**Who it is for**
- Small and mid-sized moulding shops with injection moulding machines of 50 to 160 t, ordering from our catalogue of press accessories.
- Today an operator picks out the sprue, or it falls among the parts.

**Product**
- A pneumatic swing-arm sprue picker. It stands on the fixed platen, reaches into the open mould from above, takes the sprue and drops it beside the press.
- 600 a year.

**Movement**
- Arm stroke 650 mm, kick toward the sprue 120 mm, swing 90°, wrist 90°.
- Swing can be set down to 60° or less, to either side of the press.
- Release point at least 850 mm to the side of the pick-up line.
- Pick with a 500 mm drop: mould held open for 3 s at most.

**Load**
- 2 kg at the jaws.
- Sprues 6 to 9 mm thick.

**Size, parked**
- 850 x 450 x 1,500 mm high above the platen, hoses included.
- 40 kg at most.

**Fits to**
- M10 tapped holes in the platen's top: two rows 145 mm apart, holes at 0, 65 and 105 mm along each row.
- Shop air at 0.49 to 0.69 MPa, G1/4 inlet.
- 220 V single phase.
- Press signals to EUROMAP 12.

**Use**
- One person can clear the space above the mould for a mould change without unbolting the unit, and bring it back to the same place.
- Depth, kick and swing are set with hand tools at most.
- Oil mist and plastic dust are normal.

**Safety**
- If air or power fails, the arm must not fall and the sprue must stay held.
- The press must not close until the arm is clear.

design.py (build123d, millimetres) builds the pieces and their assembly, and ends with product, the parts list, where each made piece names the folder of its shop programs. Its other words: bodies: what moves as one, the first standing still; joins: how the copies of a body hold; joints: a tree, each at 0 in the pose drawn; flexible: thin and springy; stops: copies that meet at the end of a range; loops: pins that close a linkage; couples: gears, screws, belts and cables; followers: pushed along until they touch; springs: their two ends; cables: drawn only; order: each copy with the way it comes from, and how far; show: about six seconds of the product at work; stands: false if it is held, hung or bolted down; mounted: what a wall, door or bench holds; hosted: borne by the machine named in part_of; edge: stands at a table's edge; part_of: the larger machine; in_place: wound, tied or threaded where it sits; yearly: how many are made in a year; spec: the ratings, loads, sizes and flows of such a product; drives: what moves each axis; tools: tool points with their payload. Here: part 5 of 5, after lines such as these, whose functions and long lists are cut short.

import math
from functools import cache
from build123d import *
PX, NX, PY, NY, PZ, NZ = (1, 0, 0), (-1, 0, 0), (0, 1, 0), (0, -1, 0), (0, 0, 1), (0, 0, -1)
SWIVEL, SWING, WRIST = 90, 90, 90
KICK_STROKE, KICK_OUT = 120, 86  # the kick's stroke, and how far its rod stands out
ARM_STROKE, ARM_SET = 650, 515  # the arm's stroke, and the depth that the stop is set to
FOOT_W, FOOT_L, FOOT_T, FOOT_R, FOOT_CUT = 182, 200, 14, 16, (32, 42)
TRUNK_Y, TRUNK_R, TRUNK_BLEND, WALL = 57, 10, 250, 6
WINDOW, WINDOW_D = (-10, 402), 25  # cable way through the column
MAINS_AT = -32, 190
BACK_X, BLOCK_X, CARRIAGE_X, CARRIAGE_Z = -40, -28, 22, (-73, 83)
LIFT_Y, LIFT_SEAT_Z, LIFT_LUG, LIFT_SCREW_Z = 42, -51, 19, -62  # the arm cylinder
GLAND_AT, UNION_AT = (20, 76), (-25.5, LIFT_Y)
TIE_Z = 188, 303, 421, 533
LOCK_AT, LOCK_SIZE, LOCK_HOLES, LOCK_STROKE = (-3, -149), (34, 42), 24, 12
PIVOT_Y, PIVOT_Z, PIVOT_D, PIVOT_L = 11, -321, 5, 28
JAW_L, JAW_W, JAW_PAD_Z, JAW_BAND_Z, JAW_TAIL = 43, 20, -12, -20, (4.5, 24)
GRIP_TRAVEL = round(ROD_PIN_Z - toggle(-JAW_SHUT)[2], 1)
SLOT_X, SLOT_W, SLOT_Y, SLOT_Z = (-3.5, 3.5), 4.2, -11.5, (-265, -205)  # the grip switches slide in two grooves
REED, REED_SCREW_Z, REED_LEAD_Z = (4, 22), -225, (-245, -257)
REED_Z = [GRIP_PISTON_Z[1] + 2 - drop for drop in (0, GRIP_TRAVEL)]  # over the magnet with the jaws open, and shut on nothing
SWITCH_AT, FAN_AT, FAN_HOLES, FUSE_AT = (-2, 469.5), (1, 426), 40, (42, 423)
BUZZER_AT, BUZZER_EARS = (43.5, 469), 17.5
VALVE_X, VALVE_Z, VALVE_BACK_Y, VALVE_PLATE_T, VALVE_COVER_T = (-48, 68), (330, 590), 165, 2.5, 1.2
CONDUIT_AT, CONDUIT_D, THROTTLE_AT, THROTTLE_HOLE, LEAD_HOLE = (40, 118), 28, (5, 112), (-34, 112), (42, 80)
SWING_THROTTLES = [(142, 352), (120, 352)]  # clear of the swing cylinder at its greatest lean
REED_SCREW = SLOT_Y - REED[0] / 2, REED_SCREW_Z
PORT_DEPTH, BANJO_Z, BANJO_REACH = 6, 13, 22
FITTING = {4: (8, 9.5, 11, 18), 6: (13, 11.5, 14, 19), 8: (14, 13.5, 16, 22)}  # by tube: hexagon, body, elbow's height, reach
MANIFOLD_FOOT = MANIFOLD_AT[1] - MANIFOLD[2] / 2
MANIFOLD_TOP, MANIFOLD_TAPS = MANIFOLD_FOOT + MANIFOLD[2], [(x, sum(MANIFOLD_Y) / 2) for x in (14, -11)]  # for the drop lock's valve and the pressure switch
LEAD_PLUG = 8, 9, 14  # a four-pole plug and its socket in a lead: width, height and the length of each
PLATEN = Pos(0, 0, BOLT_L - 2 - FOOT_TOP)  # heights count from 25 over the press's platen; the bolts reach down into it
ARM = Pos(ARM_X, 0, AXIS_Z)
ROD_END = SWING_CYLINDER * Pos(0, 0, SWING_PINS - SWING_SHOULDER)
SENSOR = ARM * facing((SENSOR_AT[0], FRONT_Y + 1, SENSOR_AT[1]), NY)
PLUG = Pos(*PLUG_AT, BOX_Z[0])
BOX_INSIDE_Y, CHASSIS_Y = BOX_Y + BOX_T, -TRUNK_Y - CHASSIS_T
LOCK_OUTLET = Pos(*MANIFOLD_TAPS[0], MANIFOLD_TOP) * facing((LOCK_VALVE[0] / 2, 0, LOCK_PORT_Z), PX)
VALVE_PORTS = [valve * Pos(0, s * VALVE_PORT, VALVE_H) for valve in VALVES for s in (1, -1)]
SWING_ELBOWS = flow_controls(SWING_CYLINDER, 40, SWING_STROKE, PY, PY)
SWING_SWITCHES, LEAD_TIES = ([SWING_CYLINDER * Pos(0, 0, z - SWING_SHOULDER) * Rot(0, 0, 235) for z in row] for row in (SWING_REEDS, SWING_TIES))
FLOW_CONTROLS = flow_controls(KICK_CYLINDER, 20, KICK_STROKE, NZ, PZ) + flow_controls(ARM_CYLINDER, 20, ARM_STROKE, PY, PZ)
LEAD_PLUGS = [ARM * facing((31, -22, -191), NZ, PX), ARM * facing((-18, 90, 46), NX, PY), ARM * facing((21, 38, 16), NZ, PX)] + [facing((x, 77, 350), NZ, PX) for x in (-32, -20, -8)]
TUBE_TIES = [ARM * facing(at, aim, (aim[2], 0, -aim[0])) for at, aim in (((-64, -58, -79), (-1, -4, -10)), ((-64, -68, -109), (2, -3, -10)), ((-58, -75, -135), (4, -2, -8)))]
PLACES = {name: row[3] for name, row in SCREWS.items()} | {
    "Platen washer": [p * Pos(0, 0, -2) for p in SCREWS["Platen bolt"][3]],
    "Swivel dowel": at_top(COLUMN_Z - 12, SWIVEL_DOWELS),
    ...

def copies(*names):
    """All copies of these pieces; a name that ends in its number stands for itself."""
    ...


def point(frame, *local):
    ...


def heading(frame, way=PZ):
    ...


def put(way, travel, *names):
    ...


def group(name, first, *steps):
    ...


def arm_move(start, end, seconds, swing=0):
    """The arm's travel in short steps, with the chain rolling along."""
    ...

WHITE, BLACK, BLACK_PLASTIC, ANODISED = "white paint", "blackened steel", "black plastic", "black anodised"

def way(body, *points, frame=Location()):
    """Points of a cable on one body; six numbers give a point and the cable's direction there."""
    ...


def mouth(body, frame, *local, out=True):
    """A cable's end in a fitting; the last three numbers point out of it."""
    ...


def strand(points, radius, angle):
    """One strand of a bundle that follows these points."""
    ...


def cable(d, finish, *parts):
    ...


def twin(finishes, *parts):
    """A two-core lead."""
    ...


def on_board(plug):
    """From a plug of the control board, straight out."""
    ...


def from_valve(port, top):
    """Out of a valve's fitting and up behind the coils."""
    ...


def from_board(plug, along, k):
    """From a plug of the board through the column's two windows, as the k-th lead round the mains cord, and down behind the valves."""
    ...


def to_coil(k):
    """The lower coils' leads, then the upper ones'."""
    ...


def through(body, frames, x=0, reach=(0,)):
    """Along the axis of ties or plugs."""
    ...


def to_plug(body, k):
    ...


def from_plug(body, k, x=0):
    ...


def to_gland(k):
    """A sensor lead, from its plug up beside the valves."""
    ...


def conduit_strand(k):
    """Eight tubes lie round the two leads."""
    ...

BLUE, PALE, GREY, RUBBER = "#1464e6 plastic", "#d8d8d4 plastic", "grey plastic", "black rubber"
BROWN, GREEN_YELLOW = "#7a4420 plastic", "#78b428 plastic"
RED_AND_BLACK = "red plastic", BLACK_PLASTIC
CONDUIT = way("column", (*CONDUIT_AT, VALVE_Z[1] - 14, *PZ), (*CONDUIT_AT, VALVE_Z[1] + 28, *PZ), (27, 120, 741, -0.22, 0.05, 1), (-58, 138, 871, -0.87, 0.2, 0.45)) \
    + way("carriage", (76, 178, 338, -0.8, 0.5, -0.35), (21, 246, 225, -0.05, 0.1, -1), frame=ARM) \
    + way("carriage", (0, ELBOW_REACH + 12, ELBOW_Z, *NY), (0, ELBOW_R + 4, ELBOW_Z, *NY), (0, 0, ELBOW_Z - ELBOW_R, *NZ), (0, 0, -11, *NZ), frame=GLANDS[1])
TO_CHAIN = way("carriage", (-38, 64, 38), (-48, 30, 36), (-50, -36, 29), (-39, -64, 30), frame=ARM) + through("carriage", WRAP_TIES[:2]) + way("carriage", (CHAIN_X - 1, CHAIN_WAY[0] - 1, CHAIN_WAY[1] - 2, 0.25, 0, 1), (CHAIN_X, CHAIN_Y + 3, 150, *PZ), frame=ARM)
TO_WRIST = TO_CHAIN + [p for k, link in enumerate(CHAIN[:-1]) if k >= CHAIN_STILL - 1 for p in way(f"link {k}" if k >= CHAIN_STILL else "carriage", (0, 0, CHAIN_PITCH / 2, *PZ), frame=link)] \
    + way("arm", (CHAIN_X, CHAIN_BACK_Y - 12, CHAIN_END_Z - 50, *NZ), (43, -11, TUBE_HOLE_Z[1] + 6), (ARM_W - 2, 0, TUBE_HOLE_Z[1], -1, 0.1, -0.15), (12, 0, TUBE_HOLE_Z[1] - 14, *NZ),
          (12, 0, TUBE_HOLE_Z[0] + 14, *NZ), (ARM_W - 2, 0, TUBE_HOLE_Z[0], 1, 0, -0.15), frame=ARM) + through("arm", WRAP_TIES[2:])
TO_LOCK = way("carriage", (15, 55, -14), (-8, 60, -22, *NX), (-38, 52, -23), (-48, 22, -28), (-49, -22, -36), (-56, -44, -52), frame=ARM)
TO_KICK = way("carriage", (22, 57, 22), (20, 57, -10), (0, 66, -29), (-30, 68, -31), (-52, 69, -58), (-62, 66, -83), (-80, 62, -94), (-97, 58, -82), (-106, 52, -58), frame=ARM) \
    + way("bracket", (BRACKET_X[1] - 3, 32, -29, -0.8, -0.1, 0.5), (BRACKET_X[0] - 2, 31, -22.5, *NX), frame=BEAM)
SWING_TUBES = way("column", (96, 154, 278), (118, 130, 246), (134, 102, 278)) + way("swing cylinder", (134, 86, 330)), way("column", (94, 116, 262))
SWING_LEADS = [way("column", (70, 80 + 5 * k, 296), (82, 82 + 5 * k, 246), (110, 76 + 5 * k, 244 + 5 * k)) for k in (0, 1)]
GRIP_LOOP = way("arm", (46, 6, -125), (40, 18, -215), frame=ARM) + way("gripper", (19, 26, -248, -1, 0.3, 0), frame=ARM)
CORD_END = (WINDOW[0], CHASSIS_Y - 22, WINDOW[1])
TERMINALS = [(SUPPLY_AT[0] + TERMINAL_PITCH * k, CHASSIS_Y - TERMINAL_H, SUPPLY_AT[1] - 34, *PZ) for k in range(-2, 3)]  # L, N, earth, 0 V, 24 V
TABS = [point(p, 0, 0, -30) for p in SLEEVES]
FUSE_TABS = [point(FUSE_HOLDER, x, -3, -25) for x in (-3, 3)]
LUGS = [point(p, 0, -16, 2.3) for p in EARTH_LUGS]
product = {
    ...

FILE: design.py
    # Rated at 0.49 MPa and peak at 0.69 MPa, less seal friction and springs.
    # The swing's figures hold at its outer end; the crank gives 20 N m at home, where the arm hangs plumb, and 50 halfway
    "drives": [
        {"joint": "swing", "by": ["Swing cylinder-1", "Swing rod-1"], "rated": 44, "peak": 62, "speed": 110},
        {"joint": "kick", "by": ["Kick cylinder-1", "Kick rod-1"], "rated": 115, "peak": 165, "speed": 400},
        {"joint": "arm", "by": ["Arm cylinder-1", "Arm rod-1"], "rated": 115, "peak": 165, "speed": 1200},
        {"joint": "drop lock", "by": ["Lock cylinder-1", "Lock pin-1"], "rated": 90, "peak": 135, "speed": 200},
        {"joint": "wrist piston", "by": ["Wrist block-1", "Wrist rack-1"], "rated": 84, "peak": 120, "speed": 47},  # 0.75 N m and 300 degrees a second at the wrist
        {"joint": "grip", "by": ["Gripper body-1", "Gripper piston-1"], "rated": 68, "peak": 108, "speed": 100},  # 60 N at each jaw on a sprue of 6, 43 N on one of 10
    ],
    "tools": [{"on": "Gripper body-1", "at": point(PLATEN * ARM, 0, 0, PIVOT_Z - JAW_L + 10), "payload_kg": 2}],
    # Mains: 220 V, 0.2 A, by the cord through the fuse (T 1 A) and both poles of the switch to the supply; every terminal is covered.
    #   The earth wires of cord, supply and door each have their own terminal and locked screw in the column.
    # 24 V, 1.1 A, from the supply to the board. Its drivers feed eleven valve coils of 0.04 A, six at a time at most (two each for swing, arm, kick,
    #   wrist and grip, and the drop lock's), the fan (0.05 A) and the buzzer.
    # Stop loop: the press's emergency stop, the pendant's, the safety gate and the pressure switch lie in series with relay K1, which feeds all coils
    #   and the press relays, and holds itself. Once it has dropped, only the pendant's reset button closes it; the controller reads it and waits for a new start.
    #   Without current the valves shut in the middle, so that every axis stands and the jaws hold, and the drop lock springs out.
    # 5 V, 0.1 A, from the board's regulator, for the controller and the pendant's RS-485 line.
    # Inputs, by optocouplers: two swing switches, arm up, two grip switches, mould open, mould shut, automatic, gate shut, K1 closed.
    # Contacts to the press (EUROMAP 12): mould close, ejector, mould area free, and the pendant's second stop contact. Mould area free is a relay that
    #   only the arm-up or swung-out switch pulls; mould close lies in series with it. The pendant and the press lie beyond the interface plug.
    # The board's plugs are JST XH, no two alike: supply 2 poles, drop lock and pressure switch 4, fan and buzzer 5, pendant 10, sensors 11, valves 15, press 16.
    # Air: 0.49 to 0.69 MPa through the filter regulator to the manifold. Under 0.35 MPa the pressure switch opens the stop loop, so the drop lock
    #   is vented long before the loaded arm would sink (0.23 MPa). After a reset, an arm that the arm-up switch finds on the lock is lifted
    #   before the lock is drawn back. From any lower place the lock is drawn back first, as its pin stands in the rising arm's way.
    #   The gripper is single acting, so its valve's second port is plugged. Swing, arm, kick and wrist each have flow controls.
    # The wires to the box have a loop of 150 more, so that it opens
    "cables": [
        cable(CONDUIT_D, BLACK_PLASTIC, CONDUIT[1:-2]),
        cable(12, BLACK_PLASTIC, TO_CHAIN[2:]),  # spiral wrap
        cable(8, BLUE, mouth("column", PLACES["Air elbow"][1], 12, 0, 16, *PX), way("column", (-14, 96, 318), (4, 92, 348), (14, 76, 385, *PZ), (14, 76, MANIFOLD_FOOT - 12, *PZ))),
        *(cable(6, PALE, mouth("column", VALVE_PORTS[k], 0, 0, 12, *PZ), way("column", (48, 157 - 8 * k, 425 - 11 * k, *NZ), (30 - 6 * k, 154 - 8 * k, 376 - 2 * k), (VALVE_X[1] - 12, y, z, *PX), (VALVE_X[1], y, z, *PX)))
          for k, (y, z) in enumerate(SWING_THROTTLES)),
        *(cable(6, PALE, mouth("column", PLACES["Throttle"][1 + k], -12, 0, 21, *NX), SWING_TUBES[k],
                mouth("swing cylinder", SWING_ELBOWS[k], 34, 0, 14, *PX, out=False), mouth("swing cylinder", SWING_ELBOWS[k], 10, 0, 14, *PX, out=False)) for k in (0, 1)),
        cable(6, BLACK_PLASTIC, from_valve(2, 520), conduit_strand(4), way("carriage", (4, 66, 46), (-16, 54, 42), (*UNION_AT, 62, *PZ), (*UNION_AT, CARRIAGE_Z[1], *PZ), frame=ARM)),
        cable(6, BLACK_PLASTIC, way("carriage", (*UNION_AT, CARRIAGE_Z[1] + 14, *PZ), *((-13.7, LIFT_Y, z, *PZ) for z in TIE_Z), frame=ARM), mouth("carriage", FLOW_CONTROLS[3], 12, 0, BANJO_Z, *PX, out=False)),
        cable(6, PALE, from_valve(3, 510), way("column", (*THROTTLE_AT, VALVE_Z[1] - 20, *PZ), (*THROTTLE_AT, VALVE_Z[1], *PZ))),
        cable(6, PALE, way("column", (THROTTLE_AT[0] - 10, THROTTLE_AT[1], VALVE_Z[1] + 21, *NX), (*THROTTLE_HOLE, VALVE_Z[1], *NZ), (-5, 124, 548, *PX)), conduit_strand(0),
              way("carriage", (31, 59, 24), (30, 59, -12), (16, 76, -39), (-6, 92, -43), frame=ARM), mouth("carriage", FLOW_CONTROLS[2], 30, 0, BANJO_Z, *PX, out=False), mouth("carriage", FLOW_CONTROLS[2], 12, 0, BANJO_Z, *PX, out=False)),
        cable(6, BLUE, mouth("column", LOCK_OUTLET, 0, 0, 12, *PZ), way("column", (44, 76, 489, *PX), (61, 84, 512, 0, 0.4, 1)), conduit_strand(3), way("carriage", (17, 48, 20), frame=ARM), TO_LOCK, through("carriage", TUBE_TIES),
              way("carriage", *((x, -79, LOCK_AT[1], *PX) for x in (-38, -28)), frame=ARM)),
        cable(6, BLUE, from_valve(4, 515), conduit_strand(1), strand(TO_KICK, 3.1, 0), way("bracket", (-456, 33, 520), (-540, 33, 544, *NX), (-560, 15, 549, *NY), (-540, -3.1, 552, *PX), (-498, -3.1, 552, *PX)),
              mouth("bracket", FLOW_CONTROLS[0], 12, 0, BANJO_Z, *PX, out=False)),
        cable(6, BLUE, from_valve(5, 515), conduit_strand(2), strand(TO_KICK, 3.1, 180), way("bracket", (-444, 24, 522), (-468, 16, 542), (-498, 3.1, 552, *NX)),
              mouth("bracket", FLOW_CONTROLS[1], 12, 0, BANJO_Z, *PX, out=False)),
        *(cable(4, PALE, from_valve(6 + k, 520), conduit_strand(5 + k), way("carriage", (-4, 76 + 4 * k, 44 - 4 * k), frame=ARM), strand(TO_WRIST, 3, 90 * k), way("arm", (57, 14 * s, -116), (65, 37 * s, -152, *NZ), frame=ARM),
                mouth("arm", PLACES["Wrist flow control"][k], 30, 0, 11, *PX, out=False), mouth("arm", PLACES["Wrist flow control"][k], 8, 0, 11, *PX, out=False)) for k, s in enumerate((1, -1))),
        cable(4, BLACK_PLASTIC, from_valve(8, 520), conduit_strand(7), way("carriage", (-4, 79, 34), frame=ARM), strand(TO_WRIST, 3, 180), GRIP_LOOP,
              mouth("gripper", PLACES["Small elbow"][0], 20, 0, 11, *PX, out=False), mouth("gripper", PLACES["Small elbow"][0], 8, 0, 11, *PX, out=False)),
        cable(4, GREY, from_board("sensors", -9, 7), to_plug("column", 3)),
        cable(4, GREY, from_plug("column", 3), to_gland(0), conduit_strand(8), to_plug("carriage", 1)),
        cable(4, GREY, from_plug("carriage", 1), way("carriage", (-45, 80, 43), frame=ARM), strand(TO_WRIST[1:], 3, 270), way("arm", (42, -8, -120), (35, -16, -151), frame=ARM), to_plug("arm", 0)),
        *(core for k, z in enumerate(REED_LEAD_Z) for core in twin(
            (GREY, GREY), way("arm", (2 * k - 1, 0, LEAD_PLUG[2] - 4, *PZ), frame=LEAD_PLUGS[0]), way("gripper", (22, -28, z - 2), (SLOT_X[k] + 4, -25, z - 4), (SLOT_X[k], REED_SCREW[0], REED_Z[k] - REED[1] / 2, *PZ), frame=ARM))),
        cable(3, GREY, from_board("sensors", 0, 8), to_plug("column", 4)),
        cable(3, GREY, from_plug("column", 4), to_gland(1), conduit_strand(9), to_plug("carriage", 2)),
        cable(3, GREY, from_plug("carriage", 2), strand(TO_LOCK, 4.6, 180), through("carriage", TUBE_TIES, -4.5),
              way("carriage", (-34, -98, -142), (-4, -120, -122), frame=ARM), mouth("carriage", SENSOR, 0, 0, 47, *PZ, out=False)),
        cable(4, GREY, from_board("sensors", 8, 9), to_plug("column", 5)),
        *(cable(3, GREY, from_plug("column", 5, 2 * k - 1), way("column", (10, 76 + 3 * k, 325), (44, 78 + 3 * k, 318)), SWING_LEADS[k],
                way("swing cylinder", (-38, 0, 18 - 36 * k), (-22.5, 0, 0, 0, 0, 2 * k - 1), frame=LEAD_TIES[k]), mouth("swing cylinder", p, -24, 0, 10 - 20 * k, 0, 0, 1 - 2 * k, out=False)) for k, p in enumerate(SWING_SWITCHES)),
        *(cable(3, BLACK_PLASTIC, from_board("valves", 16 - 3.5 * k, lane), to_coil(k)) for k, lane in enumerate((14, 13, 12, 11, 10, 2, 3, 4, 5, 6))),
        cable(3, BLACK_PLASTIC, from_board("air", 2.5, 0), way("column", (30, 92, 364), (60, 98, 382, *PZ), (60, 102, 515, *PZ), (36, 90, 544)), way("column", (*MANIFOLD_TAPS[0], MANIFOLD_TOP + 53, *NZ))),
        cable(3, BLACK_PLASTIC, from_board("air", -2.5, 1), way("column", (-18, 94, 368), (-41, 98, 390, *PZ), (-41, 98, 505, *PZ), (-27, 84, 527)), way("column", (*MANIFOLD_TAPS[1], MANIFOLD_TOP + 37, *NZ))),
        cable(10, RUBBER, way("column", (*point(PLUG, 0, 0, -50), *NZ), (28, -96, 142, 0.25, 0, -1), (52, -108, 50), (66, -118, 0, 0.3, -0.3, -1))),
        cable(8, RUBBER, way("column", (MAINS_AT[0], 215, 0, 0, -0.2, 1), (MAINS_AT[0], 170, 140), (MAINS_AT[0], TRUNK_Y + 26, MAINS_AT[1], *NY), (MAINS_AT[0], TRUNK_Y - 8, MAINS_AT[1], *NY), (-26, 10, 240), (-12, -10, 360), (WINDOW[0] - 1, -42, WINDOW[1] - 1, *NY), (*CORD_END, *NY))),
        cable(2.5, BROWN, way("column", (*CORD_END, *NY), (8, -98, 402), (30, -96, 403), (*FUSE_TABS[0], *PZ))),
        cable(2.5, BROWN, way("column", (*FUSE_TABS[1], *NZ), (52, -98, 408), (56, -99, 430), (30, -98, 447), (6, -84, 446), (4, -74, 453), (*TABS[2], *NY))),
        cable(2.5, BROWN, way("column", (*TABS[3], *PY), (5, -70, 458), (6, -78, 420), (12, -75, 408), TERMINALS[0])),
        cable(2.5, BLUE, way("column", (*CORD_END, *NY), (-10, -94, 416), (-8, -80, 442), (-8, -75, 453), (*TABS[0], *NY))),
        cable(2.5, BLUE, way("column", (*TABS[1], *PY), (-4, -70, 458), (1, -82, 420), (16, -77, 403), TERMINALS[1])),
        cable(2.5, GREEN_YELLOW, way("column", (*CORD_END, *NY), (-14, -90, 410), (-11, -72, 419), (*LUGS[1], *PZ))),
        cable(2.5, GREEN_YELLOW, way("column", (*LUGS[2], *NZ), (8, -66, 410), (26, -70, 402), TERMINALS[2])),
        cable(2.5, GREEN_YELLOW, way("column", (*LUGS[0], *NZ), (-24, -72, 416), (-27, -90, 414), (*LUGS[3], *PZ))),
        *(cable(2, finish, way("column", (*TERMINALS[3 + k][:3], *NZ), (43 + 6 * k, -86, 396), (*point(Pos(on_board("power")), 2.5 * k - 1.25, 0, 0), *PY))) for k, finish in enumerate(RED_AND_BLACK[::-1])),
        *twin(RED_AND_BLACK, way("column", (FAN_AT[0] + 14, BOX_INSIDE_Y + 9, FAN_AT[1] - 24), (35, -104, 384), (*point(Pos(on_board("alarm")), 0, 0, -2.5), *PY))),
        *twin(RED_AND_BLACK, way("column", (BUZZER_AT[0] + 6, BOX_INSIDE_Y + 15, BUZZER_AT[1] - 6), (61, -97, 440), (61, -96, 385), (*point(Pos(on_board("alarm")), 0, 0, 2.5), *PY))),
        cable(5, GREY, way("column", (*point(PLUG, -8, 0, 10), *PZ), (*on_board("press"), *PY))),
        cable(4, GREY, way("column", (*point(PLUG, 14, 0, 10), *PZ), (46, -96, 296), (*on_board("pendant"), *PY))),
    ],
    # Screws and nuts on the swivel, beam, carriage, arm, wrist and gripper go in with medium threadlocker.
    # The lock screw's thread and head are greased instead; the table's rim stays dry.
    "order": [
        {"put": ["Foot-1"]},
        put(PZ, 20, "Swivel stop pin"),

        group("column", "Swivel plate", put(PZ, 40, "King pin"), put(PX, 10, "King pin key"), put(PZ, 20, "Swivel dowel"),
              group("casting", "Column", put(PX, 30, "Tail pin"), put(NZ, 20, "Locking screw-3")), put(PZ, 20, "@casting"), put(NZ, 30, "Swivel screw")),
        put(PZ, 30, "@column"),
        put(NZ, 165, "Lock screw"),
        put(PY, 80, "Lock handle"),
        put(NZ, 15, "Handle screw"),
        put(PZ, 40, "Index plunger", "Index pin"),
        put(NX, 20, "Front outer ring", "Front inner ring"),
        put(NX, 10, "Bearing cover"),
        put(NX, 15, "Bearing cover screw"),
        put(NX, 200, "Swing shaft"),
        put(PX, 175, "Shaft spacer"),
        put(PX, 60, "Rear outer ring", "Rear inner ring"),
        put(PX, 45, "Shaft nut"),
        put(PY, 10, "Locking screw-1"),
        put(PX, 40, "Seat washer"),
        group("swing cylinder", "Swing cylinder + Swing rod", put(heading(ROD_END), 25, "Rod end nut"), put(heading(ROD_END), 20, "Rod end", "Rod end ball"),
              put(PX, 40, "Crank pin"), put(NX, 15, "Crank pin washer-2"), put(NX, 15, "Crank pin nut"),
              put(PX, 10, "Swing switch", "Swing elbow"), {"put": copies("Switch band", "Swing tie"), "in_place": "tied"}),
        put(PX, 60, "@swing cylinder"),
        put(PX, 10, "Tail washer"),
        put(PX, 6, "Tail circlip"),
        put(NZ, 10, "Root key", "Crank key"),
        put(NX, 70, "Root bracket"),
        put(NX, 10, "End washer-1"),
        put(NX, 30, "Shaft end screw-1"),
        put(PX, 30, "Crank"),
        put(PX, 10, "End washer-2"),
        put(PX, 30, "Shaft end screw-2"),
        put(NY, 40, "Pinch screw"),
        put(PX, 10, "Crank pin washer-1"),
        put(PX, 30, "Crank pin screw"),
        put(NX, 40, "Guide shaft"),
        put(PX, 45, "Root screw"),

        group("rear stop", "Rear stop", put(PZ, 45, "Clamping lever-2")),
        put(NX, 420, "@rear stop"),
        group("carriage", "Carriage",
              put(NX, 35, *copies("Ball bush")[:2]), put(PX, 35, *copies("Ball bush")[2:]),
              put(PX, 55, "Guide block"), put(NX, 15, "Block screw"),
              put(PX, 60, "Kick absorber", "Kick absorber plunger"), put(PX, 40, "Lock nut-3"),
              put(NZ, 80, "Arm absorber-1", "Arm absorber plunger-1"), put(PZ, 52, "Lock nut-1"),
              group("absorber", "Arm absorber-2 + Arm absorber plunger-2", put(NZ, 75, "Stop collar"), put(NZ, 25, "Lock nut-2")), put(PZ, 20, "@absorber"),
              group("conduit plate", "Conduit plate", put(PZ, 15, "Bulkhead union", "Conduit elbow"), put(NZ, 15, "Lock nut-5", "Gland nut-2")), put(PZ, 20, "@conduit plate"), put(PZ, 15, "Conduit plate screw")),
        put(NX, 400, "@carriage"),
        group("bracket", "Cylinder bracket", put(PZ, 45, "Clamping lever-1"), group("front stop", "Front stop screw", put(NX, 40, "Front stop nut")), put(PX, 35, "@front stop")),
        put(NX, 220, "@bracket"),
        put(NX, 115, "Bracket sleeve"),
        put(PZ, 10, "Locking screw-4"),
        put(NX, 15, "End plate"),
        put(NX, 25, "End plate screw"),
        group("kick cylinder", "Kick cylinder + Kick rod", put(PX, 20, "Rod nut-1")),
        put(NX, 340, "@kick cylinder"),
        put(PZ, 15, "Thumb screw"),
        put(PZ, 10, "Flow control-1", "Flow needle-1"),
        put(PZ, 10, "Flow control-2", "Flow needle-2"),
        put(NY, 30, "Beam cover-1"),
        put(PY, 30, "Beam cover-2"),
        put(NY, 20, *copies("Beam screw")[:6]),
        put(PY, 20, *copies("Beam screw")[6:]),

        group("arm cylinder", "Arm cylinder + Arm rod", put(NZ, 20, "Rod nut-2")),
        put(PZ, 190, "@arm cylinder"),
        put(PX, 10, "Locking screw-2"),
        put(NX, 35, "Flow control-3", "Flow needle-3"),
        put(NX, 10, "Flow control-4", "Flow needle-4"),
        group("arm", "Arm profile", put(NX, 10, "Rail"), put(NX, 25, "Rail screw"), put(PZ, 10, "Arm cap"), put(PZ, 20, "Arm cap screw"), put(PX, 10, "Chain hanger"), put(PX, 10, "Chain hanger screw")),
        put(PZ, 760, "@arm"),
        put(PX, 12, "Arm grommet"),
        group("stroke stop", "Stroke stop", put(NY, 35, "Stop screw")),
        put(PZ, 175, "@stroke stop"),
        put(NZ, 20, "Arm foot"),
        put(NZ, 40, "Arm foot screw"),
        # Pistons, rings, seals and teeth are packed with lithium grease. The rack is pushed on until its far groove stands out, takes its second seal there, and is drawn back.
        group("wrist", "Wrist block",
              put(PZ, 40, "Wrist outer ring-1", "Wrist inner ring-1"),
              group("rack", "Wrist rack", put(NY, 15, "Guide ring-1"), put(PY, 15, "Guide ring-2"), put(NY, 10, "Piston seal-1")), put(NY, 65, "@rack"), put(PY, 25, "Piston seal-2"),
              put(PZ, 60, "Wrist pinion"), put(PZ, 12, "Wrist outer ring-2", "Wrist inner ring-2"),
              put(PY, 5, "Cap seal-1"), put(PY, 10, "Wrist cap-1"), put(PY, 20, *copies("Wrist cap screw")[:4]),
              put(NY, 5, "Cap seal-2"), put(NY, 10, "Wrist cap-2"), put(NY, 20, *copies("Wrist cap screw")[4:]),
              put(PX, 10, "Wrist flow control")),
        put(NZ, 10, "@wrist"),
        put(NZ, 50, "Wrist screw"),
        group("gripper", "Gripper body",
              put(PZ, 90, "Rod bush"), put(PZ, 80, "Gripper spring"),
              group("piston", "Gripper piston", put(NZ, 60, "Guide ring-3"), put(PZ, 42, "Piston seal-3"), put(PZ, 35, "Piston magnet")), put(PZ, 105, "@piston"),
              *(step for k, (way, back) in enumerate(((PX, PY), (NX, NY)), 1) for step in (group(f"jaw {k}", f"Jaw-{k}", put(way, 10, f"Toggle pin-{k}"), put(way, 5, f"Toggle link-{k}")), put(back, 30, f"@jaw {k}"))),
              put(PX, 30, "Jaw pivot"), put(PX, 20, "Toggle pin-3"),
              put(PZ, 5, "Cap seal-3"), put(PZ, 10, "Gripper cap"), put(PZ, 55, "Gripper screw"),
              put(NY, 10, "Grip switch"), put(NX, 8, "Switch screw-1"), put(PX, 8, "Switch screw-2"), put(PY, 10, "Small elbow")),
        put(NZ, 20, "@gripper"),
        put(PX, 25, "Cross pin"),
        group("drop lock", "Lock hanger", put(NY, 15, "Lock cylinder", "Lock pin"), put(NY, 55, "Lock cylinder screw"), put(NX, 10, "Lock fitting"),
              group("switch", "Proximity switch + Proximity switch cap", put(PY, 20, "Lock nut-4")), put(NY, 15, "@switch")),
        put(NY, 10, "@drop lock"),
        put(NY, 20, "Hanger screw"),
        put(PZ, 60, "Chain foot"),
        put(NY, 15, "Chain foot screw"),
        put(NY, 35, "Chain trough"),
        put(PY, 30, "Chain start"),
        put(NY, 12, "Trough screw", *copies("Chain screw")[:2]),
        put(PY, 8, *copies("Chain nut")[:4]),
        *({"put": [c], "in_place": "threaded"} for c in copies("Chain link", "Chain end")),
        put(PY, 10, *copies("Chain screw")[2:]),
        put(NY, 8, *copies("Chain nut")[4:]),
        {"put": copies("Cylinder tie", "Kick tie"), "in_place": "tied"},

        group("chassis", "Chassis plate", put(PY, 15, "Standoff"), put(NY, 10, "Power supply"), put(PY, 10, "Supply screw"), put(NY, 10, "Control board"), put(NY, 12, "Board screw")),
        put(NY, 10, "@chassis"),
        put(NY, 15, "Chassis screw"),
        put(NY, 15, "Front grommet"),
        put(NY, 10, *copies("Earth terminal")[:3]),
        put(NY, 10, *copies("Earth washer")[:3]),
        put(NY, 15, "Earth screw"),
        put(PY, 12, "Mains gland"),
        group("box", "Control box", put(NY, 30, "Mains switch"), put(PY, 16, "Fuse holder", "Tab sleeve"), put(NY, 15, "Lock nut-7"), put(PY, 22, "Fuse boot"), put(PY, 15, "Fan", "Buzzer"), put(NY, 20, "Fan screw", "Buzzer screw"), put(PY, 10, "Panel nut"),
              put(NX, 10, "Box earth screw"), put(PX, 10, "Earth terminal-4"), put(PX, 10, "Earth washer-4"), put(PX, 10, "Earth nut"), put(PZ, 10, "Interface socket"), put(NZ, 10, "Jack post")),
        put(NY, 70, "@box"),
        put(NY, 15, "Box screw"),
        put(PZ, 6, "Upper hinge"),
        put(NZ, 6, "Lower hinge"),
        put(NY, 25, "Hinge screw"),
        put(NZ, 10, "Interface plug"),
        put(NZ, 25, "Plug screw"),

        group("valve plate", "Valve plate", *(put(way, 5, *copies("Clinch nut")[2 * k : 2 * k + 2]) for k, way in enumerate((NY, PX, NX, NY))),
              put(PZ, 15, "Conduit gland-1", "Throttle-1"), put(NZ, 15, "Gland nut-1", "Lock nut-6"), put(PZ, 8, "Tube grommet", "Lead grommet-1"), put(PY, 8, "Rear grommet")),
        put(PY, 10, "@valve plate"),
        put(PY, 15, "Valve plate screw"),
        group("manifold", "Manifold", put(NZ, 10, "Silencer", "Supply fitting"), put(PZ, 10, "Lock valve"), put(PX, 10, "Large fitting-7"), put(PZ, 10, "Pressure switch")),
        put(PY, 30, "@manifold"),
        put(PY, 35, "Manifold screw"),
        *(step for k, valve in enumerate(copies("Valve")) for step in (
            group(f"valve {k + 1}", valve, *(put(PY, 10, c) for c in (copies("Large fitting")[:6] + copies("Small fitting", "Port plug"))[2 * k : 2 * k + 2])), put(PY, 55, f"@valve {k + 1}"))),
        put(PY, 35, "Valve screw"),
        group("regulator", "Filter regulator", put(PX, 10, "Air elbow-1"), put(NX, 10, "Air elbow-2")),
        put(PY, 10, "@regulator"),
        put(PY, 65, "Regulator screw"),
        put(PY, 10, "Pressure gauge"),
        {"put": copies("Lead plug"), "in_place": "threaded"},
        {"put": copies("Tube tie", "Wrap tie"), "in_place": "tied"},
        group("cover", "Valve cover", put(PX, 15, "Throttle-2", "Throttle-3"), put(NX, 15, "Lock nut-8", "Lock nut-9"), put(PY, 10, "Pendant holder"), put(PY, 12, "Holder screw"), put(NY, 10, "Holder nut")),
        put(PY, 110, "@cover"),
        put(NX, 12, *copies("Valve cover screw")[:2]),
        put(PX, 10, *copies("Valve cover screw")[2:4]),
        put(PY, 12, *copies("Valve cover screw")[4:]),
        put(PZ, 10, "Platen washer"),
        put(PZ, 35, "Platen bolt"),
    ],
    # One cycle: down into the mould, kick, grip, back, up, swing out, extend, turn, let go, and home.
    "show": [
        *arm_move(0, ARM_SET, 0.9),
        {"move": {"kick": -KICK_OUT}, "seconds": 0.35},
        {"move": {"grip": GRIP_TRAVEL}, "seconds": 0.2},
        {"move": {"kick": 0}, "seconds": 0.35},
        *arm_move(ARM_SET, 0, 0.9),
        {"move": {"swing": SWING}, "seconds": 0.9},
        *arm_move(0, ARM_SET, 0.8, SWING),
        {"move": {"wrist": WRIST}, "seconds": 0.35},
        {"move": {"grip": 0}, "seconds": 0.2},
        *arm_move(ARM_SET, 0, 0.8, SWING),
        {"move": {"swing": 0, "wrist": 0}, "seconds": 0.9},
    ],
    "spec": {"size": [770, 320, 1385], "grams": 36000, "volts": 220, "watts": 25, "mates": [["Filter regulator-1", "G1/4"]],
             "loads": [{"in": c, "bar": 6.9} for c in copies("Wrist block", "Gripper body")],
             "flows": [{"of": "air", "bar": 6.9, "bore": 6} | {end: point(PLATEN * p, 18, 0, FITTING[8][2]) for end, p in zip(("in", "out"), PLACES["Air elbow"])}]},
    "stands": False,
    "mounted": copies("Foot", "Platen bolt"),
    "part_of": "injection moulding machine",
    "edge": [-1, 0, FOOT_W / 2 + 10],
}
